We supply companies that build inspection and handling systems, and they keep asking for a mobile platform they don't have to put together themselves. So I want a tracked robot that carries a six-axis arm with a gripper and all its own controls. We expect to sell about 100 a year. It must cost us no more than €30,000 to build, tooling included.

It works in plants and yards, from 0 to 50 °C, in dust and splashing water. It has to pass a 900 mm doorway, fit a goods lift (1,200 mm long at most, arm drawn in) and weigh under 250 kg. It should keep up with someone walking, say 1.3 m/s, and climb short 20° loading ramps and 120 mm kerbs. Between the tracks it must clear 60 mm debris even when it is pressed right down. The arm handles 4 kg and parts up to 80 mm wide, and picks off the floor 400 mm ahead of the machine. It also passes parts to the side and behind, so it must turn 150° each way. The deck takes 700 N in all, arm and controls included. It has to find its own way and see what it picks up.

Customers run 48 V. I want 1.4 hours on a charge at an average draw of 950 W, and one person should be able to change the battery without a hoist. Tools mount to ISO 9409-1-50-4-M6, and extra kit is bolted on with the M6 slot nuts for 10 mm slots that our customers already stock. Emergency stops follow ISO 13850. We cut, bend and weld sheet, mill, turn, wire and assemble in house. Our regular suppliers cover castings, forgings, extrusions, mouldings in plastic and rubber, gears, springs, 3D printing, coatings and circuit boards.

**Design reasoning**

**What ramps, turns and a 4 kg part ask**

I size the drives for 254 kg: the brief's limit plus the load. On a 20° ramp that pulls back with 254 × 9.81 × sin 20° = 850 N, and about 120 N of rolling drag comes on top. Turning on the spot drags the tracks sideways. With friction of 0.7, 533 mm of track on the ground and track centres 586 mm apart, each track needs about 400 N.

For the arm, the worst case is full stretch with the tool out level. The load then hangs 1.1 m from the shoulder.

**A narrow hull between two tracks**

The hull is a welded steel box 380 mm wide, with 5 mm sides and 3 mm plates. Each track is 150 mm wide. Over the handles, which stand out furthest, the machine measures 779 mm. The belly is 105 mm up and its screw heads 100 mm. The front idler's axle stands 222 mm up, well above a 120 mm kerb, so the tread can pull itself up.

Two motors in line across the hull won't fit. It is 370 mm wide inside, and two 190 mm servos need 380 mm before any gearbox. So each 650 W motor lies lengthwise and drives through a right-angle 15:1 gearbox.

The cord line runs at a radius of 85.5 mm. The ramp therefore needs 970 / 2 × 0.0855 = 41 N m per side, and turning 34 N m. The drives give 28 N m continuously and 84 N m at peak, so both are short efforts. At peak, the shaft's 20 mm end sees 53 MPa in torsion. Tripled at the keyway that is 160 MPa, of the 375 at which tempered 42CrMo4 yields in shear. The sprocket end's bending isn't worked out yet.

**Springs under the track, and a track that stays on**

Wheels fixed to the hull would be lighter, but would shake the cameras and the arm. Instead, three pairs of wheels on each side ride on milled aluminium arms with coil-over shocks. They rise at most 27 mm, which still leaves 73 mm under the screw heads.

As the wheels rise the track slackens, so a spring pushes the idler forward, by up to 16 mm. Two jammed nuts on a bolt stop it against the drive's pull. The same bolt draws the idler back for a track change.

The arms hang between two 5 mm frame plates. I estimate up to 290 MPa at the front pivot when 800 N pushes the idler sideways. That is why the plates are S355, and it needs a fatigue sum and a test.

**An arm that turns past its own cabinet**

The arm stands at the front and the control cabinet behind it. The shoulder sweeps a radius of 213 mm, but a flat cabinet front would be only 137 mm from the arm's axis. Setting the whole front back 83 mm would take the router's place. Moving the arm forward would bring it nearer to tipping. So only the top middle of the front is set back, in a bay 220 mm from the axis. That leaves 7 mm, and the first axis turns ±175°.

On level ground it won't tip forward. Even if all 24 kg of arm and the 4 kg load hung at full reach, 28 kg × 1.08 m = 30 kg m would work against 164 kg × 0.27 m = 44 kg m. On ramps the arm has to stay drawn in. So the tracks may run only with it drawn in, and a tilt sensor must keep it there on slopes.

The cabinet is 2.5 mm aluminium to save weight. Its plinth holds it 13 mm above the handles. The deck's two rails are screwed through the deck into 5 mm ledges. With 350 N on each ledge, 75 mm from the wall, the ledge sees about 10 MPa if the load spreads along its length. Stretched out sideways, the arm's 120 N m adds 120 / 0.22 = 545 N to one rail. That makes 67 MPa over the pedestal's 242 mm, of S235's 235. The weld below the ledge must still be checked.

**Six joints from two cores**

Six separate designs would cost six sets of patterns and spares. I use one large core for the first three axes and one small core for the wrist. Each has a frameless motor, a hollow 100:1 strain wave reducer with a crossed roller bearing, a pin brake and two encoders. The reducers are slimmer than stock units, so they are made to order.

- **Axis 1** sees gravity only on a slope: 120 × sin 20° = 41 N m.
- **Axis 2** needs about 120 N m, by estimated link masses. The reducer is rated for 87 and peaks at 200. The motor gives 1.4 × 100 = 140 N m before losses, and more for short moves.
- **Axis 3** needs about 52 N m of the same 87.
- **Axes 4 and 5** need up to 16 N m. The small reducer is rated for 10 and peaks at 34, and its motor gives 25 N m before losses.
- **Axis 6** carries the load on its own axis and sees little.

Moves with 4 kg are therefore allowed, but long waits at full stretch are left to the brakes. These slip at 250 and 40 N m at the joint, before losses.

In the gripper a self-locking screw pulls a yoke with 1,000 N. Each crank gets half of it on a 20 mm lever, against its 55 mm arm: 182 N at each pad, less friction. The lever is square to that arm, so the force is the same at every opening.

**What €30,000 and 100 a year decide**

Die-casting or injection tools would never pay back. The six joint housings and the elbow are sand cast in A356 and machined only at their seats. Joint caps, grilles, guards and the battery's stops are printed in PA12. Hull, skirts, pedestal and cabinet are laser-cut and bent. Wheels, shafts and tubes are turned. Only the bands and seals need metal moulds, and these are simple two-part ones for rubber.

Tracks, shocks, gear motors, reducers, bearings, lidar, cameras, computer and battery are bought.

**Supply, stops and cables**

The battery holds 48 V × 36 Ah = 1,728 Wh. At 0 °C a lithium pack gives at least a tenth less. With 30 Ah that would leave under 1,300 Wh, and 1.4 h at 950 W takes 1,330. With 36 Ah it leaves up to 1,555. The battery feeds a 100 A fuse and an isolator, then a contactor and a 40 A fuse for each drive. Stop buttons on the tail, the cabinet and the pendant open the contactor's coil at once. The arm's supply drops 0.5 s later, so that the drives brake the arm before the pins fall in.

Supply and data run from joint to joint through the hollow shafts. The wrist camera's data pair runs through uncut. Cables enter the cabinet through membrane seals, and a fan blows filtered air in, so leaks go outward.

**Building it and getting back in**

The hull is welded and coated first. Track frames are built on the bench and bolted on. Gear motors and sprockets come next, then the tracks slide on before the outer wheels. The hull's electronics, skirts, deck, pedestal and arm follow. The cabinet goes on ready wired, by four screws that a driver reaches past its tray or through holes in it.

The battery slides out through the nose on two runners, under a fixed strap. The strap's four screws are under the belly, where they would be awkward to undo at every change, so they stay in. Two stops on the nose plate keep the battery from sliding forward, and come off with that plate. The plate is bedded on a film of sealant, which must be renewed at each change to keep splashing water out. A skirt comes off by three screws. It must then be lifted 20 mm over the track, and the cabinet leaves 22 mm.

**Against the brief**

*Met.* Width is 779 mm of 900, and length 1,024 mm of 1,200, or 1,040 mm with the idler fully forward. Debris clearance is 73 mm, against 60, with all wheels at full bump, and about 70 mm under the tail if only that end is pressed down. Speed is 170 rpm at 85.5 mm, or 1.5 m/s for the 1.3 asked. The gripper opens 95 mm for parts of 80. The arm turns 175° each way, not just 150°, with the upper arm raised. Floor reach is at least 590 mm ahead of the tracks, where 400 is needed: with the tool down the wrist is 316 mm below the shoulder, and √(818² − 316²) = 754 mm, and the wrist's own offset adds 106 mm. The supply is 48 V. The tool flange and slots are as asked, though nuts for use between a rail's screws must be slid in before those screws.

*Met by estimate, to be weighed.* The mass budget is 188 kg, but adding up the pieces gives nearer 212 kg, under the 250 set. By that budget the arm, cabinet, sensors and 4 kg load put about 580 N on the deck, of the 700 N allowed. With the extra 24 kg spread evenly it is nearer 541 × 212 / 188 + 39 = 650 N. That is too close to call met until everything on the deck is weighed.

*Met for moves only.* The 4 kg load exceeds the continuous ratings of shoulder and wrist. Held level without end, the wrist is good for about 2 kg, and the shoulder at full stretch for only about 1 kg. Torque and motor heat over a working cycle must be worked out before release.

*To be tested.* These are ramp grip, kerbs, sealing, heat in the cabinet and the closed hull at 50 °C, the stop circuit, navigation and the wrist camera's view of the parts. Run time also needs a test at 0 °C: 1.4 h at 950 W takes 1,330 of the battery's 1,728 Wh, so cold and ageing together may take no more than 23% of them. The battery weighs 17.4 kg, below the 25 that ISO 11228-1 allows one person at best, and slides out without a hoist. But lifting it from 133 mm up by its one grip still has to be assessed.

*Not met.* The pedestal hides the lidar's rear view, and ahead only ordinary software acts on what it sees. So safety-rated outdoor scanners must watch all round, since a turn on the spot sweeps the sides too, and stop the tracks, and an arm whose hand the first axis alone can swing at almost 3 m/s, before they hit anyone. They would take a ramp for an obstacle, so at its foot the tracks must creep while the scanners watch a shorter stretch.

*Not costed.* The shared joint cores, sand castings, printed covers and bent sheet serve the price. The made-to-order reducers and the safety-rated scanners work against it. Quotes, tooling and our hours have to be added up against the €30,000 first.

*Known weak spot.* The arm has no hard stops. Software limits protect its cables, and only software lifts the upper arm over the cabinet. Hands at the display could be hit, so a safety-rated check of the joint angles must stop the arm first.

*Not yet drawn.* The model that follows lacks all of these, and each holds up its release:

- the arm and track interlock, with its tilt sensor
- the all-round scanners
- the joint-angle check
- the yellow ground behind the red stop buttons (ISO 13850)

Still to be worked out are the scanners' places and stopping distances, and the safety controller that reads them, the tilt and the joint angles, and the stop circuit's performance level, which must be at least c.

design.py (build123d, millimetres) builds the pieces and their assembly, and ends with product, the parts list, where each made piece names the folder of its shop programs. Its other words: bodies: what moves as one, the first standing still; joins: how the copies of a body hold; joints: a tree, each at 0 in the pose drawn; stops: copies that meet at the end of a range; loops: pins that close a linkage; couples: gears, screws, belts and cables; followers: pushed along until they touch; rolls: how it runs on the floor; springs: their two ends; cables: drawn only; order: each copy with the way it comes from, and how far; show: about six seconds of the product at work; along: threaded on before the wire is fixed; carries: the load of its use; yearly: how many are made in a year; spec: the ratings, loads, sizes and flows of such a product; drives: what moves each axis; tools: tool points with their payload. Part 1 of 6:

FILE: design.py
"""Tracked mobile manipulator: a skid-steered carrier with a six-axis arm, a gripper and a control cabinet."""

from collections import defaultdict
from contextlib import contextmanager
from functools import cache
from itertools import accumulate
from math import acos, atan2, cos, degrees, dist, hypot, radians, sin, sqrt, tan
from types import SimpleNamespace as Sizes

from build123d import *


# ---------------------------------------------------------------- sizes: hull, as (x, z)
HULL_Y, HULL_SIDE_T, HULL_T, NOSE_T = 190, 5, 3, 2  # thicknesses
HULL_IN = HULL_Y - HULL_SIDE_T
BELLY_Z, HULL_TOP = 105, 359
DECK_Z = HULL_TOP + HULL_T
TAIL_TOP, TAIL, HEEL = (-322, HULL_TOP), (-470, 215), (-470, BELLY_Z)
CHIN, NOSE_LOW, NOSE_TOP, BROW = (360, BELLY_Z), (442, 272), (442, 327), (386, HULL_TOP)
LEDGE_X, LEDGE_Y = (-284, 354), 96
TAIL_SLOPE, NOSE_SLOPE = (atan2(b[1] - a[1], b[0] - a[0]) for a, b in ((TAIL, TAIL_TOP), (CHIN, NOSE_LOW)))
# Floor, tail plate and nose frame meet at their inner corners, which leaves a V for the seam weld
CHIN_SEAM = HULL_T * tan(NOSE_SLOPE / 2)
FLOOR_PATH = [(TAIL[0], TAIL[1] - HULL_T * cos(TAIL_SLOPE)), HEEL, (CHIN[0] - CHIN_SEAM, BELLY_Z)]
TAIL_PATH = [(LEDGE_X[0] - 1, HULL_TOP), TAIL_TOP, TAIL]
NOSE_PATH = [(CHIN[0] + CHIN_SEAM * cos(NOSE_SLOPE), BELLY_Z + CHIN_SEAM * sin(NOSE_SLOPE)), NOSE_LOW, NOSE_TOP, BROW, (LEDGE_X[1] + 1, HULL_TOP)]
NOSE_COVER_PATH = NOSE_PATH[2::-1]
DECK_PATH = [TAIL_TOP, BROW, NOSE_TOP]
NOSE_SCREWS = [(-168, 33), (168, 33), (-72, 222), (72, 222)]  # across, and down from the top edge
BROW_SCREWS, BROW_SCREW_RUN = (-165, -80, 80, 165), 30
DECK_SCREW_X, DECK_SCREW_Y, TAIL_SCREW_X = (-200, 40, 280), 168, -303
DUCT_X, DUCT_D = -20, 40  # cable way from hull to cabinet
DUCT_CABLES = {"supply": (0, 6, 8), "stop": (-9, -5, 4), "host": (0, -6, 4), "aerial": (9, -5, 3)}  # x, y and diameter
BULKHEAD_X, WAY_D, WAY_Y, WAY_Z = 10, 30, 30, 333
NOSE_WINDOW, NOSE_SILL, NOSE_LINTEL = 290, 27, 12  # the battery slides out through it
HATCH, HATCH_RUN, HATCH_LAP = (290, 140), 140, 20  # reaches fuses, drives and vehicle board
HATCH_SCREWS = [(k * (HATCH[0] + HATCH_LAP) / 2, way * (HATCH[1] + HATCH_LAP) / 2) for k in (-1, 0, 1) for way in (-1, 1)]
PANEL_HOLE, PANEL_Z, PANEL_Y = 22.5, 165, {"Hull stop button": 0, "Isolator": -55, "Charge socket": 55}
BATTERY, BATTERY_X, STRAP_T, STRAP_W, STRAP_FOOT, STRAP_HOLES = (260, 216, 160), 175, 2, 60, 28, (18, 125)
STRAP_GAP, STRAP_PAD = 3, (50, 50, 3)
BATTERY_STOP, BATTERY_STOP_Y = (138, 162, 24), 72  # bottom, top and width; two stand on the nose plate, close to its lower screws
# The battery's sockets face the nose, above its grip. A plug as (y, width, height)
BATTERY_PLUGS, BATTERY_PLUG_Z, BATTERY_PLUG_L, BATTERY_PLUG_NOSE = {"Battery plug": (-64, 60, 26), "Charge plug": (64, 44, 20)}, 140, 30, 12
RUNNER, RUNNER_X, RUNNER_Y = (50, 25, 2), (30, 355), 110  # the battery slides on two box sections, level with the nose's sill
BATTERY_Z = BELLY_Z + HULL_T + RUNNER[1]
VEHICLE_BOARD, VEHICLE_HOLES, VEHICLE_AT = (100, 70), (45, 30), (0, 275)
VEHICLE_PLUGS = {"supply": (-30, -29), "coil": (-12, -29), "radio": (6, -29), "stop": (28, -29), "left": (-27, 29), "host": (0, 29), "right": (27, 29)}
BOARD_T = 1.6
# Boxed units as (length, width, height): each has a foot flange with a hole at both ends.
UNITS = {"Track drive": (130, 96, 34), "Main contactor": (56, 44, 58), "Main fuse": (64, 26, 26), "Branch fuses": (50, 44, 26), "Drive fuses": (50, 44, 26), "Charge fuse": (46, 22, 20),
         "Radio receiver": (46, 28, 14), "Computer": (220, 170, 62), "Arm controller": (300, 230, 150), "Router": (110, 80, 26), "Converter 24 V": (130, 76, 36), "Converter 12 V": (130, 76, 36),
         "CAN converter": (70, 40, 22), "Terminal block": (90, 40, 30), "Lidar interface": (70, 50, 26), "Load fuses": (60, 36, 26)}
UNIT_FOOT, UNIT_EAR = 3, 14
BULKHEAD_UNITS = [("Track drive", -122, 262, 90), ("Track drive", 122, 262, 90), ("Main contactor", -48, 150, 0), ("Main fuse", 52, 150, 0), ("Branch fuses", 140, 140, 0),
                  ("Drive fuses", -140, 140, 0), ("Charge fuse", 34, 180, 0), ("Radio receiver", 0, 208, 0)]
TRAY_UNITS = [("Arm controller", -140, -185, 0), ("Computer", -195, 232, 0), ("Router", 4, 270, 0), ("Converter 24 V", -210, 90, 0), ("Converter 12 V", -210, 0, 0),
              ("CAN converter", 0, 205, 0), ("Terminal block", -45, 112, 90), ("Lidar interface", -98, 0, 90), ("Load fuses", -104, 96, 90)]

# ---------------------------------------------------------------- sizes: rails
RAIL_W, RAIL_H, SLOT_MOUTH, SLOT_LIP, SLOT_W, SLOT_DEPTH = 30, 20, 10.2, 3, 20, 10
RAIL_X, RAIL_Y, RAIL_SCREW_X = (-320, 384), 110, (-265, -110, 70, 200, 330)
RAIL_TOP = DECK_Z + RAIL_H
LID_RAIL_X, LID_RAIL_Y, LID_RAIL_H, LID_RAIL_SCREW_X = (-312, 84), 150, 13, (-295, 66)

# ---------------------------------------------------------------- sizes: running gear, as (x, z); widths from the middle of a track
TRACK_Y, TRACK_W, BELT_T, TREAD_H, CORD_DEPTH, LUGS, LUG_H, LUG_L = 293, 150, 9, 9, 4.5, 38, 15, (20, 9)
WHEEL_R, IDLER_R, ROLLER_R, SPROCKET_R = 52, 64, 38, 81
AXLE_Z = WHEEL_R + BELT_T + TREAD_H
SPROCKET, IDLER, APPROACH = (-413, 155), (430, 222), (361, 125)
RETURNS = [(245, 290), (-275, 290)]
WHEEL_IN, WHEEL_OUT, WHEEL_FACE, WASHER_D, WASHER_BORE, WASHER_T, AXLE_END = 29, 51, 45, 42, 10.5, 3, 60
LUG_Y, LUG_ROOM = (6, WHEEL_IN - 1.5), 2.5  # the wheels' flanks guide the lugs, and the frame stays clear of their tips
FRAME_GAP, FRAME_T = 22, 5
FRAME_OUT = FRAME_GAP + FRAME_T
ARM_HALF, AXLE_BEARING = 20.8, (12, 28, 8)
# The inner rings are clamped on the axle; the outer ones slide to their place, clear of the land between them, and are bonded there
BEARING_SEAT, BEARING_BORE = ARM_HALF - AXLE_BEARING[2], AXLE_BEARING[1] + 0.02
BEARING_LAND = BEARING_SEAT - 0.05
HUB_D, HUB_SPIGOT, SLEEVE_D, BUSH_D, BUSH_L = 34, 32, 12, 14, 11
BEARING_GRIP, DOWEL_GRIP = 0.01, 0.03  # by which a ring is tight on its seat, and a dowel in its hole
SHOCK_L, SHOCK_SAG, SHOCK_BUMP, SHOCK_SEATS, SHOCK_EYE_W = 150, 5, 22, (27, 121), 14  # at ride height, and the stroke left each way
SHOCK_FORK = SHOCK_EYE_W + 0.4
# A swing arm from its pivot: the wheel, the shock's eye, the way the shock points and the way the eye's slot opens; then the spring's wire, N/mm and preload.
# At ride height the springs give 350 N, and 720 N at the front, where the track's tension adds to the weight.
REAR_ARM = Sizes(wheel=(-61, -63), eye=(-37, 53), shock=35, mouth=125, wire=5.6, rate=50, preload=2)
FRONT_ARM = Sizes(wheel=(-67, -126), eye=(-43, -56), shock=131, mouth=140, wire=6.5, rate=90, preload=3)
STATIONS = [("rear", -259, REAR_ARM), ("middle", 21, REAR_ARM), ("front", 274, FRONT_ARM)]
POSTS = [(-295, 215), (-45, 205), (40, 280), (175, 175)]
POST_D, SPACER_D, POST_SPIGOT, POST_THREAD, POST_WASHER = 35, 22, (14, 2.3), (10, 30), (10.5, 30, 2.5)
FRONT_PIVOT = (STATIONS[2][1] - FRONT_ARM.wheel[0], AXLE_Z - FRONT_ARM.wheel[1])
PIVOT_POST_D, PIVOT_POST_THREAD = 28, 25  # the front pivot's bolt goes into a fifth post, which takes the idler's side loads to the hull
# A spring pushes the idler forward when the suspension slackens the track. The jack bolt is screwed into the slider and floats in the jack plate: two jammed nuts on it are the stop
# against the drive's pull. Screwed further in, it lifts that stop, and its head then draws the idler back and cages the spring.
SLIDER_Z, SLIDER_TAIL, SLIDER_PINS, SLIDER_PIN, SLIDER_TRAVEL, SLIDER_BACK = 238, 312, [(325, 260), (376, 253)], (10, 55), (-2, 16), 11
JACK_X, JACK_T, JACK_H, JACK_TAB, JACK_L, JACK_WINDOW = 286, 10, 30, 16, 110, (26, 32)
JACK_WASHER, JACK_THREAD, JACK_ROOM = (8.4, 21, 4), 14, (32, 12)  # the bolt's tip runs out of its thread into a slot
JACK_HEAD = JACK_X - JACK_T / 2 - JACK_WASHER[2] - SLIDER_TRAVEL[1] - 0.5
IDLER_SPRING = Sizes(wire=4, outer=26, coils=10, free=90, fitted=65)
SPRING_FLOOR = JACK_X + JACK_T / 2 + IDLER_SPRING.fitted
TEETH, TOOTH_R, HUB_SCREW_R, CUP_D, SPROCKET_WEB, RIM_SPOT = 9, 64, 29, 80, (-10, 6), 18
TIP_R, GULLET_R, GULLET_W, HUB_PILOT, HUB_FLANGE, RIM_SEAT, RIM_SUNK = SPROCKET_R - 1.5, 74, LUG_L[0] + 1, 40, (73, 14), (96, 4), 10
# The drive shaft, measured outward from the inside of the hull.
DRIVE_BEARING, DRIVE_SEATS, DRIVE_END, DRIVE_PILOT, DRIVE_FLANGE, DRIVE_BOLT_R = (25, 47, 12), (1, 58), 80, 56, 8, 42
PILOT_END = -3  # in the gear motor's recess
MOTOR_SHAFT_D, HUB_SHAFT_D, SEAL_D, KEY, KEY_L, KEY_Z, KEY_SUNK, KEY_ROOM = 20, 22, 35, 6, 40, (-30, 92), 3.5, 2.8  # DIN 6885 keys
HUB_WASHER_T = 6  # the washer bridges the hub's bore, and passes the end screw's whole pull on to hub and bearings
DRIVE_MID = TRACK_Y - HULL_IN
GEARBOX, GEARBOX_W, SERVO, SERVO_L = 92, 88, 80, 190

# ---------------------------------------------------------------- sizes: skirts
SKIRT_T, SKIRT_Y, SKIRT_TOP, SKIRT_KNEE, SKIRT_HEM, SKIRT_LOW = 2.5, 380, 385, 355, 172, 132
FENDER_SLOPE = SKIRT_TOP - SKIRT_KNEE  # both shoulders of a fender slope at 45 degrees
SKIRT_PATH = [(-HULL_Y, 326), (-HULL_Y, SKIRT_KNEE), (-HULL_Y - FENDER_SLOPE, SKIRT_TOP), (FENDER_SLOPE - SKIRT_Y, SKIRT_TOP), (-SKIRT_Y, SKIRT_KNEE), (-SKIRT_Y, SKIRT_HEM), (-369, SKIRT_LOW)]
SKIRT_X, FENDER_X, SKIRT_STEP = (-336, 386), (-303, 331), 361  # the guard fills the step in the skirt's front edge
SKIRT_POSTS = [(-312, 261), (-66, 261), (281, 261)]
SKIRT_PEG_X, SKIRT_PEG_Z, SKIRT_PEG = (-260, -60, 130, 310), 335, (6, 16)  # a skirt hangs on pegs, and comes off by its three outer screws
RELIEFS, HEM_RELIEF = [(-205, -100), (-21, 84), (162, 268)], (-90, 120)
GILLS, GILL_TOP, GILL_W, GILL_LEAN = [(24, 42), (85, 63), (148, 83)], 308, 18, 40  # x at the top, height
EYE_AT, EYE_D = (340, 338), 19
GRILLE_AT, GRILLE_SCREWS = (205, 253), [(38, 53), (-38, -53)]
NAMEPLATE_AT, NAMEPLATE, NAMEPLATE_SCREWS = (-188, 290), (192, 36, 7), [(-80, 0), (80, 0)]
FENDER_MID = -(SKIRT_PATH[2][0] + SKIRT_PATH[3][0]) / 2
PAD_X, PAD, PAD_SCREWS = 214, (112, 86, 10), [(-48, 0), (48, 0)]
HANDLE_X, HANDLE_L, HANDLE_H, HANDLE_W, HANDLE_LEG, HANDLE_RUN = (-151, 214), 166, 25, 18, 12, 22
GUARD_X, GUARD_PROUD, GUARD_GAP, GUARD_MOUTH, GUARD_RIM = (353, 379), 1.5, 0.5, (62, 45, 17), 4  # its front at top and bottom; the mouth's half widths and height
GUARD_LOUVRES = Sizes(count=5, first=4.5, pitch=5, high=2.5, deep=5)
GUARD_SCREWS, GUARD_TONGUE = [(313, -35), (313, 35)], (42, 96, 5.5)

# ---------------------------------------------------------------- sizes: cabinet, display, pendant
CAB_X, CAB_Y, CAB_Z, CAB_T, CAB_CHAMFER, LID_Y, LID_Z = (-378, 125), 360, (407, 602), 2.5, 35, 341, 634
CAB_FLANGE, CAB_PORT, CAB_PORT_Z = 36, 60, 522
# The shoulder sweeps a circle of 213 about J1. A bay in the middle of the front wall and the lid keeps 220 from that axis, so that the raised arm turns through all of J1's range
BAY_X, BAY_Y, BAY_Z, BAY_LAND, BAY_EAR = 42, (70, 188), 562, 20, 10  # its back, its half widths at back and mouth, its floor, the seal's land, and that round a lid screw
PLINTH_X, PLINTH_Y, PLINTH_T, PLINTH_SCREW_X = (-338, 122), 188, 3, (-308, 30)
DRIVER_HOLES = (14, 22)  # over the plinth's screws: in the floor, where a rubber plug shuts it, and in the tray
TRAY_X, TRAY_Y, TRAY_T, TRAY_FLANGE = (-334, 87), 330, 3, 22
TRAY_NOTCH = [(18, 122), (48, 168), (TRAY_X[1] - 9, 185)]  # it passes the bay on its way in, and bares the plinth's front screws
TRAY_STANDOFF, STANDOFF_HEAD = (7.1, 12, 6.5), (7.9, 0.8)  # blind, and clinched into the floor: diameter, length and thread; its head
TRAY_SCREWS = [(x, way * y) for x in (-318, 70) for y in (PLINTH_Y + 9, TRAY_Y - 11) for way in (-1, 1)]  # the inner ones stand beside the plinth's walls
TRAY_Z = CAB_Z[0] + TRAY_STANDOFF[1]
ANTENNA_AT, ANTENNA_TOP, LATCH_AT, LATCH = (-351, 217), 826, (20, 222), (36, 44)
PENDANT, PENDANT_AT, STOP_AT, PENDANT_BUFFERS = (355, 205, 46), (-381, 569), (-140, 648), (140, 485)
HOOK_Y, HOOK_W, HOOK_T, HOOK_Z, HOOK_LIP, HOOK_SCREWS = 80, 28, 2, 647, 9, (7, 658.5)
HANGER_L, HANGER_X, HANGER_NOTCH, HANGER_SCREW_X = 330, -367.5, 8, -356
CATCH_PIN, CATCH_TRAVEL, CATCH_THREAD, CATCH_KNOB = 4, 4, 15, (18, 17)  # an index plunger M8 x 1 in the hanger keeps the pendant on its hooks
PENDANT_SOCKET, PENDANT_COIL = (-200, 520), Sizes(x=-402, y=-170, z=441, r=19.5, pitch=14, turns=17, d=6)  # its lead is coiled, 2.1 m long
TILT_AT, TILT, DISPLAY, DISPLAY_BACK, DISPLAY_SHIFT = (-241, 713), 30, (338, 207, 7), 19, 20
# The facets of the display's back, as half outlines (up the screen, across): where each stands on the back, its top, and how far it stands out
DISPLAY_FACETS = {"boss": ([(-19, 139), (17, 139), (44, 76)], [(-19, 21), (18, 21), (21, 14)], 20.5),
                  "socket bay": ([(-83, 94), (-19, 94)], [(-80, 84), (-31, 84)], 7),
                  "spine": ([(30, 30), (60, 38), (98, 66), (123, 66)], [(30, 27), (61, 35), (99, 63), (122, 63)], 4)}
DISPLAY_RIB, DISPLAY_SLOTS, DISPLAY_GROOVES, DISPLAY_CLIPS = -19, ((61, 74, 87), 98, 70), ((-18, 0, 18), 102, 28), ((74, 42, 10), (-44, 40, 4))
HEAD_H, HEAD_W, HEAD_GAP, TONGUE_W, HORN, FOOT_T = 24, 34, 17, 14, (16, 11.5), 3
CLEVIS, CLEVIS_Z, POST_EYE_W, POST_EYE_DROP, SWIVEL, POST_HEEL = (33, 30), 673, 19, 16, 12, 10  # the post's two heels meet the clevis' floor at the ends of the swivel
FRICTION_WASHER, THRUST_SLEEVE, THRUST_WASHER, DISC_SPRING, DISC_SQUEEZE = (6.4, 18, 1), (6.4, 10, 10), (6.2, 12.8, 2), (6.2, 12.5, 0.7, 1), 0.2  # 600 N, which holds 1.8 N m
FOOT_TOE, FOOT_HEEL, FOOT_NOTCH = (70, 42), -76, 26  # from the post
DISPLAY_LEAD, LEAD_HOLE, DISPLAY_CABLES = (TILT_AT[0], 56), 16, {"video": (0, -2, 4), "supply": (0, 2.3, 3)}
FAN, FAN_T, FAN_PITCH, FAN_BORE, FAN_FLANGE, FAN_AT = 80, 25, 71.5, 76.4, 4, (270, 520)
VENT, VENT_WINDOW, VENT_SEAT = (92, 8), 62, 2  # the fan blows in through a filter on the left, so that the air leaves by the one on the right and by any leak
LID_SEAL, LID_GAP, STIFFENER, STIFFENER_X = (10, 3), 2, (20, 3, 660), (-339, -3)  # the lid squeezes a frame of foam until it lies on the clinch nuts; two angles keep it straight
PULL_GASKET, PULL_GAP = 1.5, 1  # free and squeezed
CAB_STOP_AT = (300, 602)  # on the rear wall

# ---------------------------------------------------------------- sizes: pedestal and sensors
ARM_X, PEDESTAL_Z, PEDESTAL_T, PEDESTAL_Y, LIDAR_PLATE_T = 262, 496, 4, (92, 131), 3
PEDESTAL_LOW = RAIL_TOP + LIDAR_PLATE_T
PEDESTAL_PATH = [(94, PEDESTAL_LOW), (PEDESTAL_Y[1], PEDESTAL_LOW), (PEDESTAL_Y[0], PEDESTAL_Z), (-PEDESTAL_Y[0], PEDESTAL_Z), (-PEDESTAL_Y[1], PEDESTAL_LOW), (-94, PEDESTAL_LOW)]
PEDESTAL_FOOT, PEDESTAL_SCREW = 121, 106  # half lengths
WEB_LOW, WEB_WIDTH = PEDESTAL_LOW + 14, 30
PEDESTAL_DOWELS = [(way * 60, -RAIL_Y) for way in (-1, 1)]  # they keep the arm true to the lidar
LIDAR_X, LIDAR_D, LIDAR_H, LIDAR_WINDOW = 415, 103, 72, (20, 56)
LIDAR_THREAD, LIDAR_PINS = 6.35, [(0, -44.45), (0, 44.45)]  # the lidar's 1/4-20 thread and dowel holes
HOOD_X, HOOD_Z, HOOD_T, HOOD_SCREW, HOOD_SLOTS, HOOD_LEAN = (355, 445), 471, 2, (370, 74), (62, 46, 30), 10
HOOD_PATH = [(62, PEDESTAL_LOW), (92, PEDESTAL_LOW), (66, HOOD_Z), (-66, HOOD_Z), (-92, PEDESTAL_LOW), (-62, PEDESTAL_LOW)]
CAMERA, CAMERA_HOLES, FRONT_CAMERA_AT, BRACKET_SCREW = (90, 25, 25), 45, (456, 486), (432, 14)
CHEEK_X, CHEEK_Y, CHEEK_H, CARRIER_H, CARRIER_PIVOT, CARRIER_ARC = (423, 453), 46, 27, 18, 12, (13, 20)  # the front camera is aimed once, in slots of this radius and half angle

# ---------------------------------------------------------------- sizes: arm
SHOULDER_Z, SHOULDER_OFFSET, UPPER_ARM, ELBOW_OFFSET, FOREARM, WRIST_STEP, TOOL_REACH = 628, 140.5, 424, 121.5, 394, 106, 100
SWING, DROOP, LEAN, NOD, GLANCE = 19, 26, 6, 2, -4
JOINT_RANGE, RATIO = 175, 100
FOOT_D, FOOT_Z, FOOT_H, FOOT_BOLT_R, RISER_D = 172, 511, 18, 73, 166
FOOT_DOWEL, FOOT_DOWEL_ANGLES, DOWEL_PLAY, DOWEL_DEPTH, DOWEL_SLOT = (6, 30), (70, 250), 0.03, 13, 2
PLUG_Z, PLUG_FACE, PLUG_W, PLUG_SCREW = 18, 54, 38, 14
PORT_CABLES = {"arm": (0, FOOT_Z + PLUG_Z - CAB_PORT_Z, 10), "wrist camera": (12, FOOT_Z + PLUG_Z - CAB_PORT_Z, 3), "lidar": (12, -12, 5), "camera": (-12, -12, 4)}  # y, z and diameter
UPPER_TUBE, FORE_TUBE, ELBOW_REACH, ELBOW_WALL = (85, 74), (75, 64), 78, 6  # outside and bore
FORE_SEAT, FORE_DOWEL = 65, (5, 10)  # both ends of the forearm are bonded into bored seats; two dowels at each end clock and lock them, and lie flush under the paint
FORE_SPIGOT, ELBOW_RING, ELBOW_GROOVE = (FORE_SEAT - 0.1, 30), (68, 3.5), 3
ELBOW_SECTIONS = [(30, 62, 105), (60, 47.5, 85)]  # round the bend's throat: angle, distance to the centre, diameter
STANDOFF_ANGLES, SOLENOID_ANGLE, LEAD_ANGLE, ROTOR_ANGLE, ABSOLUTE_ANGLE = (30, 150, 270), 225, 55, 315, 270
SHIELD_GAP, SHIELD_T, CAP_POST, SLIP_T = 10, 2, 15, 0.5
SOLENOID_HOLE, BOARD_SLOT, SLEEVE_L = 11, 4.5, 15  # the leads of the hollow shaft leave the board by its slot; a sleeve takes the motor's past the star wheel
TUBE_BOSS, TUBE_LIP, TUBE_SCREW = 8, 1.2, (3, 5)  # the cable tube stops at a lip in the output flange's boss, where a set screw holds it
CAP_GAP, CAP_FOAM, CAP_LIP = 1.35, 2, 2.5  # the seam under a cap, its gasket when free, and the lip that centres it
FACE_T, FACE_BAND, FACE_PEG = 1.2, (32, 1), 3  # a cap's face hides its screws; a band crosses the large one, square to the branch, and a peg clocks it
HEAD_PEGS, ENCODER_STEP = [(-1, -3.5), (-1, 3.5)], 1  # a read head stands on two pegs, the absolute ring on a step
ENCODER_PLAY = 0.04  # the encoders' rings slide on and are bonded; the adhesive goes into the ring's bore, so that none reaches the tolerance ring
ROTOR_BEARING_PLAY, ROTOR_BEARING_ROOM = 0.02, 0.4  # the reducer locates the rotor: its rear bearing slides to its place in the carrier, clear of the lip, and is bonded there
BUS_ASIDE, USB_ASIDE = -1.1, {"Large": 3.4, "Small": 1.9}  # how the bus and the camera's lead lie side by side in a hollow shaft
USB_D, USB_OVER, TOOL_FUSE, GRIPPER_PLUG, CAMERA_CONVERTER = 2, 14, (6, 12), (7, 16), (11, 22, 9)


def joint_sizes(**given):
    """A joint's core along its axis: z = 0 where the reducer's flange seats, +z toward the output."""
    j = Sizes(**given)
    j.stack_top = j.tail - j.coil - 1
    j.stack_low = j.stack_top - j.stack
    j.wall_top = j.stack_low - j.coil - 1.5
    j.back = j.wall_top - j.back_t
    j.star_top = j.back - 0.5
    j.shield_top = j.back - SHIELD_GAP
    j.shaft_end = j.shield_top + 2
    j.shield_low = j.shield_top - SHIELD_T
    j.tube_end = j.shield_low - 6.5
    j.board_z = j.shield_low - SHIELD_GAP
    j.board_face = j.board_z - BOARD_T
    j.cap_post = j.board_face - CAP_POST
    j.tube_top = j.floor + TUBE_BOSS - TUBE_LIP
    j.recess = j.d - 2 * j.wall + 1.6
    j.lane = (j.cup + j.d) / 4 - j.wall / 2  # the radius at which cables pass the motor
    j.slip_seat = j.star_seat - 2 * SLIP_T
    return j


# A socket takes a flange: bore, neck outside, depth, radial screws (thread, length, count), where the neck meets its link, the sealed gap to the next housing, and the band's two ends.
LARGE_SOCKET = Sizes(bore=100, neck=112, depth=14, screws=(4, 16, 8), row=6.5, shoulder=2, gap=5, link_d=117, band_d=120)
SMALL_SOCKET = Sizes(bore=60, neck=68, depth=11, screws=(3, 10, 6), row=5.5, shoulder=1.75, gap=4, link_d=74.4, band_d=75.6)
TUBE_SOCKET = Sizes(bore=UPPER_TUBE[0] - 1, neck=94, depth=24, screws=(5, 12, 8), row=12, shoulder=1, band=28, band_d=104)
# All sockets of a drive board face the cap
LARGE = joint_sizes(name="Large", d=120, cap_edge=7, wall=4.5, front=14, floor=33, socket=LARGE_SOCKET, flange=110, flange_t=8, bolt_r=50.5, bolts=(4, 20, 12), body=86, depth=22, crown=18,
                    face=21, output=76, output_r=30, output_bolts=(5, 16, 12), hub=38, plug=32, bore=28, tube=(25, 21), tail=-27, cup=92, cup_lip=4, ring_t=14,
                    stator=85, air=63, rotor=51, stack=13, coil=5.5, rim=2.2, back_t=9, bearing=(40, 52, 7), tube_bearing=(25, 32, 4), star_seat=38, star_r=33, star_t=3, pin_r=29,
                    code_ring=48, output_ring=44, post_r=38.5, board_d=96, board_flat=42, board_hole=18, cable=4.5, motor_way=14, plugs=(-18, 38), plug_h=4,
                    lead_r=38, wire=1.7, notch=(44.5, 8), motor_loop=20, pin_pitch=3.96, sockets={"motor": (0, 36.5), "brake": (-9.5, -26), "rotor": (33, -15), "absolute": (29, -25)}, crossings=(-15, -19))
SMALL = joint_sizes(name="Small", d=76, cap_edge=5, wall=3.5, front=10, floor=25, socket=SMALL_SOCKET, flange=68, flange_t=5, bolt_r=30.75, bolts=(3, 16, 6), body=51, depth=17, crown=12,
                    face=15, output=44, output_r=16.5, output_bolts=(4, 12, 6), hub=22, plug=17, bore=13.5, tube=(12, 9), tail=-21, cup=55, cup_lip=3, ring_t=13,
                    stator=50, air=35, rotor=26, stack=8, coil=4, rim=1.6, back_t=7, bearing=(25, 32, 4), tube_bearing=(12, 18, 4), star_seat=22, star_r=18.5, star_t=2, pin_r=17,
                    code_ring=29, output_ring=22, post_r=22.5, board_d=65, board_flat=27.5, board_hole=9, cable=3.5, motor_way=8, plugs=(-17, 16), plug_h=12,
                    lead_r=21.8, wire=1.3, notch=(29.5, 7), motor_loop=15, pin_pitch=2.5, sockets={"motor": (0, 20.5), "brake": (-23, -7.5), "rotor": (18, -15.5), "absolute": (14, -22)}, crossings=(-11, -14))
# Housings: the branch's axis, diameter, blend, socket and reach to the socket's floor; the cap's slanted seam and its end.
BASE_JOINT = Sizes(core=LARGE, axis=-48, branch=115, blend=4, socket=LARGE_SOCKET, reach=63, seam=-97, slant=12, end=-130)
ARM_JOINT = Sizes(core=LARGE, axis=-44.5, branch=100, blend=6, socket=TUBE_SOCKET, reach=73, seam=-86, slant=12, end=-110)
WRIST_JOINT = Sizes(core=SMALL, axis=-33, branch=74, blend=5, socket=SMALL_SOCKET, reach=WRIST_STEP - 58, seam=-63, slant=16, end=-91)
ELBOW_AXIS = ELBOW_OFFSET + ARM_JOINT.axis - LARGE.floor  # the forearm's axis behind the elbow's socket floor
UPPER_TUBE_L = UPPER_ARM - 2 * ARM_JOINT.reach
FORE_END = SMALL_SOCKET.depth + SMALL_SOCKET.gap
FORE_TUBE_L = FOREARM - ELBOW_REACH - ELBOW_GROOVE - WRIST_JOINT.reach - FORE_END
TOOL_HEAD_L = TOOL_REACH + WRIST_JOINT.axis - SMALL.floor
TOOL_BOSS, TOOL_PILOT, TOOL_BOLT_R = 63, 31.5, 25  # ISO 9409-1-50-4-M6
TOOL_PORT_Z, TOOL_PORT_TURN = 17, -60  # the connector points up and to the left
TOOL_FLOOR, FUSE_Z, GRIPPER_PLUG_Z, CONVERTER_X = TOOL_HEAD_L - 14, 24, 43, -18  # in the tool head

# ---------------------------------------------------------------- sizes: gripper, across and along from its base
ADAPTER_D, ADAPTER_T, PALM_D, PALM_T, PALM_SCREWS, SHELL_SCREWS = 75, 7.5, 72, 4, (10, 29), (10, 18.5)
SHELL_X, SHELL_HALF, SHELL_EDGE, SHELL_BOLTS, SHELL_SUNK = 34, 23, 8, [(24, 28), (24, 50)], 10
SHELL_WAIST = [(SHELL_X, 46, 12), (31, 57, 12), (37, 70, 14), (37, 84, 10)]  # a flank, as far as the crank's pivot, with its radii
SHELL_FRONT, NOSE_TIP = (24, 95), (20.5, 111.5, 8)  # where the body ends, and the thin nose that carries the inner links
SIDE_PANEL, SIDE_PANEL_H, SIDE_PANEL_SUNK = (28, 40), 9, 1.2
COVER, COVER_Y, COVER_SCREWS, STUD = (40, 90, 2), 49, (14, 87), (12, 6)  # the lower cover's front screw is a stud
ACTUATOR, ACTUATOR_Y, SHELL_ROOM, ROOM_Y = (36, 52), 6, 14.4, 62
CRANK_PIVOT, LINK_PIVOT, LINK_L, OPEN, SHUT = (30, 76), (12, 103), 55, 54, -3
CRANK_T, CRANK_R, LINK_T, LINK_R, FINGER_T, SIDE_PLAY = 18, 6.5, 6, 7.5, 28, 0.2
FINGER_BUSH, PIN_GRIP = (5, 7, 5), 0.03  # every pin is tight in one part and turns in bushes in the other
LINK_ROOM = CRANK_T / 2 + SIDE_PLAY
NOSE_HALF = LINK_ROOM + FINGER_BUSH[2]
LEVER_L, YOKE_T, YOKE_X = 20, 10, 22  # the lever is square to its crank, so that the pads press with the same force at every opening
OPENING, FINGER_L, PAD_T, GRIP_PAD, TIP_T, TIP_L, TIP_SCREWS = 95, 36, 2, (18, 22), 6, 25, (4.5, 15)
FINGER_STEP, FINGER_FORK = 7, -18.5  # where a finger narrows to its tip, and the floor of its fork for the crank
BRIDGE_T, BRIDGE_Y, BRIDGE_W, BRIDGE_FOOT, BRIDGE_TOP, BRIDGE_SCREW = 2, 11, 17, (21, 30), 57, 7
WRIST_CAMERA = (99, 23, 20)  # the slim kind, with the same two screws
CAMERA_TILT, CAMERA_TAB, TAB_KNEE, TAB_SCREW = 10, (54, 17), 12.5, 12  # the bridge's tab: width and height, its bend ahead of the bridge's middle, its screws above that


# ---------------------------------------------------------------- features
UP, DOWN = (Align.CENTER, Align.CENTER, Align.MIN), (Align.CENTER, Align.CENTER, Align.MAX)
PITCH = {2.5: 0.45, 3: 0.5, 4: 0.7, 5: 0.8, 6: 1, 8: 1.25, 10: 1.5}
CLEAR = {3: 3.4, 4: 4.5, 5: 5.5, 6: 6.6, 8: 9, 10: 11}
CLINCH = {3: (4.2, 6.3, 1.5), 4: (5.4, 7.9, 2), 5: (6.4, 8.7, 2)}  # self-clinching nuts: hole, body, height
CAP_HEAD = {3: 5.5, 4: 7, 5: 8.5, 6: 10, 8: 13, 10: 16}
FLIP = Rot(180, 0, 0)


def polar(r, angle, centre=(0, 0)):
    return (centre[0] + r * cos(radians(angle)), centre[1] + r * sin(radians(angle)))


def plus(a, b):
    return (a[0] + b[0], a[1] + b[1])


def ring(r, count, z=0, start=0):
    return [Pos(*polar(r, start + 360 * k / count), z) for k in range(count)]


def corners(x, y):
    return [(a * x, b * y) for a in (-1, 1) for b in (-1, 1)]


def frame(origin, x, z):
    return Plane(origin=origin, x_dir=x, z_dir=z).location


def outline(points, cut=fillet):
    """A closed outline through (x, y) or (x, y, size): a corner with a size is rounded, or chamfered."""
    if sum(a[0] * b[1] - a[1] * b[0] for a, b in zip(points, [*points[1:], points[0]])) < 0:
        points = points[::-1]
    with BuildSketch() as shape:
        Polygon(*[p[:2] for p in points], align=None)
        for x, y, size in (p for p in points if len(p) > 2):
            cut(shape.vertices().sort_by_distance((x, y, 0))[0], size)
    return shape.sketch


def both_sides(half):
    """An outline's points on +x, then their mirror images."""
    return [*half, *[(-p[0], *p[1:]) for p in half[::-1]]]


def turn(profile, at=Location(), mode=Mode.ADD):
    """Revolves (radius, z) or (radius, z, chamfer) about z."""
    revolve(at * (Plane.XZ * outline(profile, chamfer)), Axis(at), mode=mode)


def slab(sketch, low, high, at=Location(), mode=Mode.ADD):
    extrude(at * Pos(0, 0, low) * sketch, high - low, mode=mode)


def drill(d, depth, places):
    """Holes down from each place."""
    with Locations(*places):
        Cylinder(d / 2, depth, align=DOWN, mode=Mode.SUBTRACT)


def tap(d, depth, places):
    """Blind threads, with the core hole running on two pitches."""
    drill(round(d - PITCH[d], 1), depth + 2 * PITCH[d], places)
    drill(d, depth, places)


def counterbore(d, depth, sunk, places):
    drill(CLEAR[d], depth, places)
    drill(CAP_HEAD[d] + 1, sunk, places)


def countersink(d, depth, places):
    """For ISO 10642 heads that lie level with each place."""
    drill(CLEAR[d], depth, places)
    with Locations(*[at * Pos(0, 0, 0.5) for at in places]):
        Cone(d / 2, 1.12 * d + 0.5, 0.62 * d + 0.5, align=DOWN, mode=Mode.SUBTRACT)


def pierce(d, points):
    """Round holes in a sketch."""
    with Locations(*points):
        Circle(d / 2, mode=Mode.SUBTRACT)


def tangents(circles):
    """The straight runs of a belt round circles (centre, radius) that are listed against the clock: from, to, and the outward normal's angle."""
    runs = []
    for (a, ra), (b, rb) in zip(circles, [*circles[1:], circles[0]]):
        normal = degrees(atan2(b[1] - a[1], b[0] - a[0]) - acos((ra - rb) / dist(a, b)))
        runs.append((polar(ra, normal, a), polar(rb, normal, b), normal))
    return runs


def wrapped(circles):
    """The outline of that belt."""
    runs = tangents(circles)
    with BuildSketch() as shape:
        with BuildLine():
            for (centre, r), before, run in zip(circles, [runs[-1], *runs], runs):
                ThreePointArc(before[1], polar(r, before[2] + (run[2] - before[2]) % 360 / 2, centre), run[0])
                Line(run[0], run[1])
        make_face()
    return shape.sketch


def runs_of(path):
    """How far along a bent sheet's section each corner lies."""
    return [0, *accumulate(dist(a, b) for a, b in zip(path, path[1:]))]


def on_sheet(path, x, run):
    """The place of a blank's point (x, run) on the bent sheet; z points into the metal."""
    runs = runs_of(path)
    k = max(i for i in range(len(path) - 1) if runs[i] <= run)
    heading = degrees(atan2(path[k + 1][1] - path[k][1], path[k + 1][0] - path[k][0]))
    return Pos(x, *path[k]) * Rot(heading, 0, 0) * Pos(0, run - runs[k], 0)


def fold(blank, path, t, radius=None):
    """Bends a blank, drawn as (x, run), along a section (y, z). The metal lies left of the path; radius is the inside one."""
    runs, radius = runs_of(path), radius or t
    headings = [degrees(atan2(b[1] - a[1], b[0] - a[0])) for a, b in zip(path, path[1:])]
    turns = [0, *[(b - a + 180) % 360 - 180 for a, b in zip(headings, headings[1:])], 0]
    setback = [(radius + t * (a > 0)) * tan(radians(abs(a) / 2)) if a else -20 for a in turns]
    for k in range(len(headings)):
        low, high = runs[k] + setback[k], runs[k + 1] - setback[k + 1]
        at = on_sheet(path, 0, runs[k]) * Pos(0, -runs[k], 0)
        slab(blank & outline([(-2000, low), (2000, low), (2000, high), (-2000, high)]), 0, t, at)
        if turns[k + 1]:
            axis = Axis((0, high, radius + t if turns[k + 1] > 0 else -radius), (1 if turns[k + 1] > 0 else -1, 0, 0)).located(at)
            for strip in (blank & outline([(-2000, runs[k + 1]), (2000, runs[k + 1]), (2000, runs[k + 1] + 0.01), (-2000, runs[k + 1] + 0.01)])).faces():
                box = strip.bounding_box()
                revolve(at * (Plane.XZ.offset(-high) * outline([(box.min.X, 0), (box.max.X, 0), (box.max.X, t), (box.min.X, t)])), axis, abs(turns[k + 1]))


def strip(half, path):
    """A plain blank for the whole section."""
    return outline(both_sides([(half, 0), (half, runs_of(path)[-1])]))


def tube(outer, inner, low, high, edge=0.0):
    broken = (edge,) if edge else ()
    turn([(inner / 2, low, *broken), (outer / 2, low, *broken), (outer / 2, high, *broken), (inner / 2, high, *broken)])


# ---------------------------------------------------------------- standard parts
HEXAGON = {4: (7, 3.2), 5: (8, 4.7), 6: (10, 5.2), 8: (13, 6.8), 10: (16, 8.4)}  # across flats, height of the nut
KEY_SIZE = {3: 2.5, 4: 3, 5: 4, 6: 5, 8: 6, 10: 8}


def shank(d, length, top=0.0):
    turn([(0, -length), (d / 2, -length, 0.1 * min(d, 6)), (d / 2, top), (0, top)])


def hexagon(flats, low, high, mode=Mode.ADD):
    with BuildSketch() as shape:
        RegularPolygon(flats / 2, 6, major_radius=False)
    slab(shape.sketch, low, high, mode=mode)


@cache
def make_cap_screw(d, length):
    with BuildPart() as screw:
        shank(d, length)
        turn([(0, 0), (CAP_HEAD[d] / 2, 0), (CAP_HEAD[d] / 2, d, 0.1 * d), (0, d)])
        hexagon(KEY_SIZE[d], 0.45 * d, d, Mode.SUBTRACT)
    return screw.part


@cache
def make_button_screw(d, length):
    r, high = (0.95 * d if d < 6 else 0.875 * d), 0.55 * d
    with BuildPart() as screw:
        shank(d, length)
        turn([(0, 0), (r, 0), (r, 0.15 * high), (0.8 * r, 0.6 * high), (0.42 * r, high), (0, high)])
        hexagon(0.6 * d, 0.15 * d, high, Mode.SUBTRACT)
    return screw.part


@cache
def make_countersunk_screw(d, length):
    with BuildPart() as screw:
        turn([(0, -length), (d / 2, -length, 0.1 * d), (d / 2, -0.62 * d), (1.12 * d, 0), (0, 0)])
        hexagon(0.6 * d, -0.44 * d, 0, Mode.SUBTRACT)
    return screw.part


@cache
def make_set_screw(d, length):
    with BuildPart() as screw:
        shank(d, length)
        hexagon(d / 2, -d / 2, 0, Mode.SUBTRACT)
    return screw.part


@cache
def make_hexagon_bolt(d, length):
    with BuildPart() as bolt:
        shank(d, length)
        hexagon(HEXAGON[d][0], 0, {8: 5.3, 10: 6.4}[d])
    return bolt.part


@cache
def make_nut(d, locking=False):
    flats, high = HEXAGON[d]
    with BuildPart() as nut:
        hexagon(flats, 0, high)
        if locking:
            top = high + (1.8 if d == 4 else 0.3 * d)
            turn([(0, high), (0.46 * flats, high), (0.4 * flats, top), (0, top)])
        drill(d, 3 * d, [(0, 0, 2 * d)])
    return nut.part


@cache
def make_washer(bore, outside, t):
    with BuildPart() as washer:
        tube(outside, bore, 0, t)
    return washer.part


@cache
def make_clinch_nut(d):
    hole, body, high = CLINCH[d]
    with BuildPart() as nut:
        turn([(d / 2, -0.9), (hole / 2, -0.9), (hole / 2, 0), (body / 2, 0), (body / 2, high), (d / 2, high)])
    return nut.part


INSERT_D, INSERT_L = 4, 4


@cache
def make_insert():
    with BuildPart() as insert:
        tube(INSERT_D, 3, -INSERT_L, 0)
    return insert.part


@cache
def make_inner_ring(bore, outside, width):
    with BuildPart() as race:
        land = bore / 2 + 0.16 * (outside - bore)
        turn([(bore / 2, 0, 0.3), (land, 0), (land, width), (bore / 2, width, 0.3)])
    return race.part


@cache
def make_outer_ring(bore, outside, width):
    with BuildPart() as race:
        inside = (bore + 0.32 * (outside - bore)) / 2 + 0.1
        seal = outside / 2 - 0.15 * (outside - bore)
        turn([(inside, 0.4), (seal, 0.4), (seal, 0), (outside / 2, 0, 0.3), (outside / 2, width, 0.3), (seal, width), (seal, width - 0.4), (inside, width - 0.4)])
    return race.part


@cache
def make_dowel(d, length):
    with BuildPart() as pin:
        turn([(0, 0), (d / 2, 0, 0.5), (d / 2, length, 0.5), (0, length)])
    return pin.part


@cache
def make_o_ring(bore, cord):
    with BuildPart() as seal:
        Torus((bore + cord) / 2, cord / 2)
    return seal.part


@cache
def make_standoff(length):
    with BuildPart() as post:
        hexagon(5.5, 0, length)
        shank(3, 6)
        drill(3, 7, [(0, 0, length)])
    return post.part


@cache
def make_slot_nut():
    with BuildPart() as nut:
        Box(20, SLOT_W - 1, 6, align=DOWN)
        Box(20, SLOT_MOUTH - 0.6, SLOT_LIP - 1, align=UP)
        drill(6, 10, [(0, 0, SLOT_LIP)])
    return nut.part


@cache
def make_key():
    with BuildPart() as key:
        with BuildSketch():
            SlotOverall(KEY_L, KEY)
        extrude(amount=KEY)
    return key.part


@cache
def make_grommet(hole, t, leads=()):
    """Open, or shut by a membrane that grips its leads (x, y, diameter)."""
    with BuildPart() as grommet:
        r = hole / 2
        turn([(r - 4, -2), (r, -2), (r + 1.2, 0), (r, 0), (r, t), (r + 3, t), (r + 3, t + 2), (r - 4, t + 2)])
        if leads:
            Cylinder(r - 2, t, align=UP)
        for x, y, d in leads:
            drill(d, t + 4, [(x, y, t + 2)])
    return grommet.part

def unit_holes(name):
    return [(way * (UNITS[name][0] + UNIT_EAR) / 2, 0) for way in (-1, 1)]


def unit_screws(units):
    return [tuple((Pos(x, y) * Rot(0, 0, angle) * Pos(*hole)).position)[:2] for name, x, y, angle in units for hole in unit_holes(name)]


@cache
def make_unit(name):
    length, width, high = UNITS[name]
    with BuildPart() as unit:
        Box(length, width, high, align=UP)
        chamfer(unit.edges().group_by(Axis.Z)[-1], 2)
        if width > 70:
            with Locations((0, 0, high)):
                with GridLocations(0, 9, 1, int(width / 9) - 2):  # cooling fins
                    Box(length - 24, 5, 6, align=DOWN, mode=Mode.SUBTRACT)
        Box(length + 2 * UNIT_EAR, min(width, 60), UNIT_FOOT, align=UP)
        drill(CLEAR[4], UNIT_FOOT, [(*hole, UNIT_FOOT) for hole in unit_holes(name)])
    return unit.part


# ---------------------------------------------------------------- hull: a welded steel box
@cache
def make_hull_side():
    with BuildPart() as side:
        with BuildSketch():
            add(outline([(*p, 2 * HULL_T) for p in (TAIL_TOP, TAIL, HEEL, CHIN, NOSE_LOW, NOSE_TOP, BROW)]))
            pierce(DRIVE_PILOT + 0.3, [SPROCKET])
            pierce(CLEAR[8], [polar(DRIVE_BOLT_R, a, SPROCKET) for a in range(45, 360, 90)])
            pierce(POST_SPIGOT[0] + 0.2, POSTS)
            pierce(CLEAR[10], [FRONT_PIVOT])
            pierce(SKIRT_PEG[0] - DOWEL_GRIP, [(x, SKIRT_PEG_Z) for x in SKIRT_PEG_X])
        extrude(amount=HULL_SIDE_T / 2, both=True)
    return side.part


@cache
def make_hull_floor():
    heel = runs_of(FLOOR_PATH)[1]
    with BuildSketch() as blank:
        add(strip(HULL_IN, FLOOR_PATH))
        pierce(PANEL_HOLE, [(-y, FLOOR_PATH[0][1] - PANEL_Z) for y in PANEL_Y.values()])
        pierce(CLEAR[5] + 0.5, [(y, heel + BATTERY_X + x - HEEL[0]) for x, y in corners(*STRAP_HOLES)])
    with BuildPart() as floor:
        fold(blank.sketch, FLOOR_PATH, HULL_T)
    return floor.part


@cache
def make_battery_runner():
    """Drawn for the left; x runs from the battery's middle."""
    width, high, wall = RUNNER
    with BuildPart() as runner:
        with BuildSketch(Plane.YZ.offset(RUNNER_X[0] - BATTERY_X)):
            RectangleRounded(width, high, 2 * wall)
            RectangleRounded(width - 2 * wall, high - 2 * wall, wall, mode=Mode.SUBTRACT)
        extrude(amount=RUNNER_X[1] - RUNNER_X[0])
        drill(CLEAR[5] + 0.5, high, [(way * STRAP_HOLES[0], STRAP_HOLES[1] - RUNNER_Y, high / 2) for way in (-1, 1)])
    return runner.part


TAIL_NUTS = [(y, TAIL_PATH[0][0] - TAIL_SCREW_X) for y in (-DECK_SCREW_Y, DECK_SCREW_Y)] + [(y, HATCH_RUN + run) for y, run in HATCH_SCREWS]
NOSE_RUNS = runs_of(NOSE_PATH)
NOSE_NUTS = [(y, NOSE_RUNS[2] - down) for y, down in NOSE_SCREWS] + [(y, NOSE_RUNS[3] - BROW_SCREW_RUN) for y in BROW_SCREWS]


@cache
def make_tail_plate():
    with BuildSketch() as blank:
        add(strip(HULL_IN, TAIL_PATH))
        with Locations((0, HATCH_RUN)):
            RectangleRounded(*HATCH, 20, mode=Mode.SUBTRACT)
        pierce(CLINCH[5][0], TAIL_NUTS)
    with BuildPart() as plate:
        fold(blank.sketch, TAIL_PATH, HULL_T)
    return plate.part


@cache
def make_tail_cover():
    with BuildPart() as cover:
        with BuildSketch():
            RectangleRounded(HATCH[0] + 2 * HATCH_LAP, HATCH[1] + 2 * HATCH_LAP, 8)
            pierce(CLEAR[5] + 0.5, HATCH_SCREWS)
        extrude(amount=NOSE_T)
    return cover.part


@cache
def make_nose_frame():
    with BuildSketch() as blank:
        add(strip(HULL_IN, NOSE_PATH))
        add(outline(both_sides([(NOSE_WINDOW / 2, NOSE_SILL, 6), (NOSE_WINDOW / 2, NOSE_RUNS[2] - NOSE_LINTEL, 20)])), mode=Mode.SUBTRACT)
        pierce(CLINCH[5][0], NOSE_NUTS)
    with BuildPart() as nose:
        fold(blank.sketch, NOSE_PATH, HULL_T)
    return nose.part


@cache
def make_nose_plate():
    with BuildSketch() as blank:
        add(outline(both_sides([(HULL_Y, 1, 4), (HULL_Y, runs_of(NOSE_COVER_PATH)[-1], 4)])))
        pierce(CLEAR[5] + 0.5, NOSE_SCREWS)
    with BuildPart() as plate:
        fold(blank.sketch, NOSE_COVER_PATH, NOSE_T)
    return plate.part


@cache
def make_deck_ledge():
    with BuildPart() as ledge:
        with BuildSketch():
            add(outline([(LEDGE_X[0], LEDGE_Y, 4), (LEDGE_X[1], LEDGE_Y, 4), (LEDGE_X[1], HULL_IN), (LEDGE_X[0], HULL_IN)]))
            pierce(5, [(x, DECK_SCREW_Y) for x in DECK_SCREW_X] + [(x, RAIL_Y) for x in RAIL_SCREW_X])
        extrude(amount=HULL_SIDE_T / 2, both=True)
    return ledge.part


@cache
def make_bulkhead():
    with BuildPart() as wall:
        with BuildSketch():
            add(outline(both_sides([(HULL_IN, BELLY_Z + HULL_T), (HULL_IN, HULL_TOP - HULL_SIDE_T)])))
            pierce(WAY_D, [(-WAY_Y, WAY_Z), (WAY_Y, WAY_Z)])
            pierce(CLINCH[4][0], unit_screws(BULKHEAD_UNITS))
            pierce(3, [plus(VEHICLE_AT, p) for p in corners(*VEHICLE_HOLES)])
        extrude(amount=-HULL_T)
    return wall.part


DECK_SCREWS = [(y, x - TAIL_TOP[0]) for x in (TAIL_SCREW_X, *DECK_SCREW_X) for y in (-DECK_SCREW_Y, DECK_SCREW_Y)] + [(y, runs_of(DECK_PATH)[1] + BROW_SCREW_RUN) for y in BROW_SCREWS]


@cache
def make_deck():
    end = runs_of(DECK_PATH)[-1] - 3
    with BuildSketch() as blank:
        add(outline(both_sides([(HULL_Y - 1, 0, 6), (HULL_Y - 1, end - 20, 8), (90, end, 200)])))
        pierce(CLEAR[5] + 0.5, DECK_SCREWS + [(y, x - TAIL_TOP[0]) for x in RAIL_SCREW_X for y in (-RAIL_Y, RAIL_Y)])
        pierce(DUCT_D, [(0, DUCT_X - TAIL_TOP[0])])
    with BuildPart() as deck:
        fold(blank.sketch, DECK_PATH, HULL_T)
    return deck.part


def rail_section(high):
    """A slot-10 mounting rail; the tall one has a groove in each flank."""
    half, lip = RAIL_W / 2, high - SLOT_LIP
    groove = [(half, 3), (half - 4, 4), (half - 4, 6), (half, 7)] if high == RAIL_H else []
    return both_sides([(half, 0), *groove, (half, high), (SLOT_MOUTH / 2, high), (SLOT_MOUTH / 2, lip), (SLOT_W / 2, lip), (SLOT_W / 2, high - SLOT_DEPTH)])


def rail(high, ends, screws):
    with BuildPart() as bar:
        slab(outline(rail_section(high)), *ends, Plane.YZ.location)
        drill(CLEAR[5], high - SLOT_DEPTH, [(x, 0, high - SLOT_DEPTH) for x in screws])
    return bar.part


@cache
def make_deck_rail():
    return rail(RAIL_H, RAIL_X, RAIL_SCREW_X)


@cache
def make_lid_rail():
    return rail(LID_RAIL_H, LID_RAIL_X, LID_RAIL_SCREW_X)


@cache
def make_rail_cap():
    with BuildPart() as cap:
        slab(outline([(0, 0.5), (7, 0.5), (7, 5), (2.5, RAIL_H - 0.5), (0, RAIL_H - 0.5)]), -RAIL_W / 2, RAIL_W / 2, Plane.XZ.location)
        with Locations((-2.5, 0, RAIL_H - SLOT_DEPTH)):  # tongue in the slot
            Box(5, SLOT_W - 0.5, SLOT_DEPTH - SLOT_LIP - 0.4, align=UP)
    return cap.part


# ---------------------------------------------------------------- supply and controls in the hull
def battery_socket(name):
    return frame((BATTERY[0] / 2, BATTERY_PLUGS[name][0], BATTERY_PLUG_Z), (0, 1, 0), (1, 0, 0))


def battery_plug_screws(name):
    return [Pos(way * (BATTERY_PLUGS[name][1] / 2 - 6), 0) for way in (-1, 1)]


def battery_plug_nose(name, play=0.0):
    """One cut corner keys it."""
    x, y = BATTERY_PLUGS[name][1] / 2 - 12 + play, BATTERY_PLUGS[name][2] / 2 - 4 + play
    return outline([(-x, -y), (x, -y), (x, y, 4), (-x, y)], chamfer)


@cache
def make_battery_plug(name):
    _, width, high = BATTERY_PLUGS[name]
    with BuildPart() as plug:
        Box(width, high, BATTERY_PLUG_L, align=UP)
        chamfer(plug.edges().filter_by(Axis.Z), 2)
        slab(battery_plug_nose(name), -BATTERY_PLUG_NOSE, 0)
        counterbore(4, BATTERY_PLUG_L, BATTERY_PLUG_L - 4, [at * Pos(0, 0, BATTERY_PLUG_L) for at in battery_plug_screws(name)])
    return plug.part


@cache
def make_battery():
    with BuildPart() as pack:
        Box(*BATTERY, align=UP)
        fillet(pack.edges().filter_by(Axis.Z), 8)
        chamfer(pack.faces().sort_by(Axis.Z)[-1].edges(), 3)
        for name in BATTERY_PLUGS:
            slab(battery_plug_nose(name, 0.3), -BATTERY_PLUG_NOSE - 0.5, 0, battery_socket(name), Mode.SUBTRACT)
            drill(4, 10, [battery_socket(name) * at for at in battery_plug_screws(name)])
        with Locations((STRAP_W / 2 + 3.5, 0, BATTERY[2])):  # a rib that meets the fixed strap when the battery is home
            Box(6, 160, 6, align=UP)
        slab(outline(both_sides([(60, 36, 6), (60, 0), (72, 0), (72, 48, 14)])), -8, 8, frame((BATTERY[0] / 2, 0, 0.7 * BATTERY[2]), (0, -1, 0), (0, 0, 1)))  # grip
    return pack.part


STRAP_PATH = both_sides([(BATTERY[1] / 2 + 0.5 + STRAP_FOOT, 0), (BATTERY[1] / 2 + 0.5, 0), (BATTERY[1] / 2 + 0.5, BATTERY[2] + STRAP_GAP)])[::-1]
STRAP_TOE = STRAP_PATH[-1][0] - STRAP_HOLES[1]
STRAP_NUTS = [(x, run) for x in (-STRAP_HOLES[0], STRAP_HOLES[0]) for run in (STRAP_TOE, runs_of(STRAP_PATH)[-1] - STRAP_TOE)]


@cache
def make_battery_strap():
    with BuildSketch() as blank:
        add(strip(STRAP_W / 2, STRAP_PATH))
        pierce(CLINCH[5][0], STRAP_NUTS)
    with BuildPart() as strap:
        fold(blank.sketch, STRAP_PATH, STRAP_T)
    return strap.part


@cache
def make_battery_pad():
    """Drawn as the battery squeezes it; free, it is 4.5 thick."""
    with BuildPart() as pad:
        Box(*STRAP_PAD, align=UP)
    return pad.part


@cache
def make_battery_stop():
    """It reaches from the nose plate to the battery, and keeps that from sliding forward."""
    (low, high, width), face = BATTERY_STOP, BATTERY_X + BATTERY[0] / 2 + 0.5
    on_nose = lambda z: (CHIN[0] + (z - BELLY_Z) / tan(NOSE_SLOPE), z)
    with BuildPart() as block:
        slab(outline([(face, low), on_nose(low), on_nose(high), (face, high)]), -width / 2, width / 2, Plane.XZ.location)
    return block.part


@cache
def make_vehicle_board():
    with BuildPart() as board:
        with BuildSketch():
            Rectangle(*VEHICLE_BOARD)
            pierce(3.2, corners(*VEHICLE_HOLES))
        extrude(amount=BOARD_T)
    return board.part


def panel_barrel():
    turn([(0, -34), (9.5, -34), (9.5, -14), (11, -14), (11, 0), (14.5, 0), (14.5, 5, 1), (0, 5)])


@cache
def make_hull_stop_button():
    with BuildPart() as button:
        panel_barrel()
        turn([(0, 5), (9, 5), (9, 14), (20, 15), (20, 23, 4), (0, 25)])
    return button.part


@cache
def make_isolator():
    with BuildPart() as switch:
        panel_barrel()
        with Locations((0, 0, 5)):
            Box(8, 28, 16, align=UP)
    return switch.part


@cache
def make_charge_socket():
    with BuildPart() as socket:
        panel_barrel()
        turn([(0, 5), (12.5, 5), (12.5, 17, 2), (0, 17)])  # its cap
    return socket.part


@cache
def make_panel_nut():
    with BuildPart() as nut:
        hexagon(27, 0, 5)
        drill(22, 5, [(0, 0, 5)])
    return nut.part


# ---------------------------------------------------------------- track drive: z runs outward from the inside of the hull
@cache
def make_gear_motor_case():
    with BuildPart() as case:
        Box(GEARBOX, GEARBOX, GEARBOX_W, align=DOWN)
        chamfer(case.edges().filter_by(Axis.Z), 6)
        along = frame((GEARBOX / 2, 0, -GEARBOX_W / 2), (0, 1, 0), (1, 0, 0))
        slab(outline([(*p, 10) for p in both_sides([(SERVO / 2, -SERVO / 2), (SERVO / 2, SERVO / 2)])], chamfer), 0, SERVO_L - 28, along)
        turn([(0, 0), (36, 0), (36, SERVO_L, 4), (0, SERVO_L)], along)  # brake and encoder cover
        drill(34.4, 70.2, [(0, 0, 0)])
        drill(44.4, 8.2, [(0, 0, -11.9)])
        drill(DRIVE_PILOT, 4, [(0, 0, 0)])
        drill(8, 16, ring(DRIVE_BOLT_R, 4, start=45))
    return case.part


def keyway(shaft_d, low, high):
    slab(outline(both_sides([(KEY / 2, 0), (KEY / 2, shaft_d / 2 + KEY_ROOM)])), low, high, Rot(0, 0, -90), Mode.SUBTRACT)


def key_place(shaft_d, z):
    return frame((shaft_d / 2 - KEY_SUNK, 0, z), (0, 0, 1), (1, 0, 0))


@cache
def make_gear_motor_output():
    with BuildPart() as sleeve:
        tube(34, MOTOR_SHAFT_D, -70, -4, 0.5)
        tube(44, 30, -20, -12)
        keyway(MOTOR_SHAFT_D, -70, -4)
    return sleeve.part


HUB_END = DRIVE_MID + SPROCKET_WEB[1] + 0.5
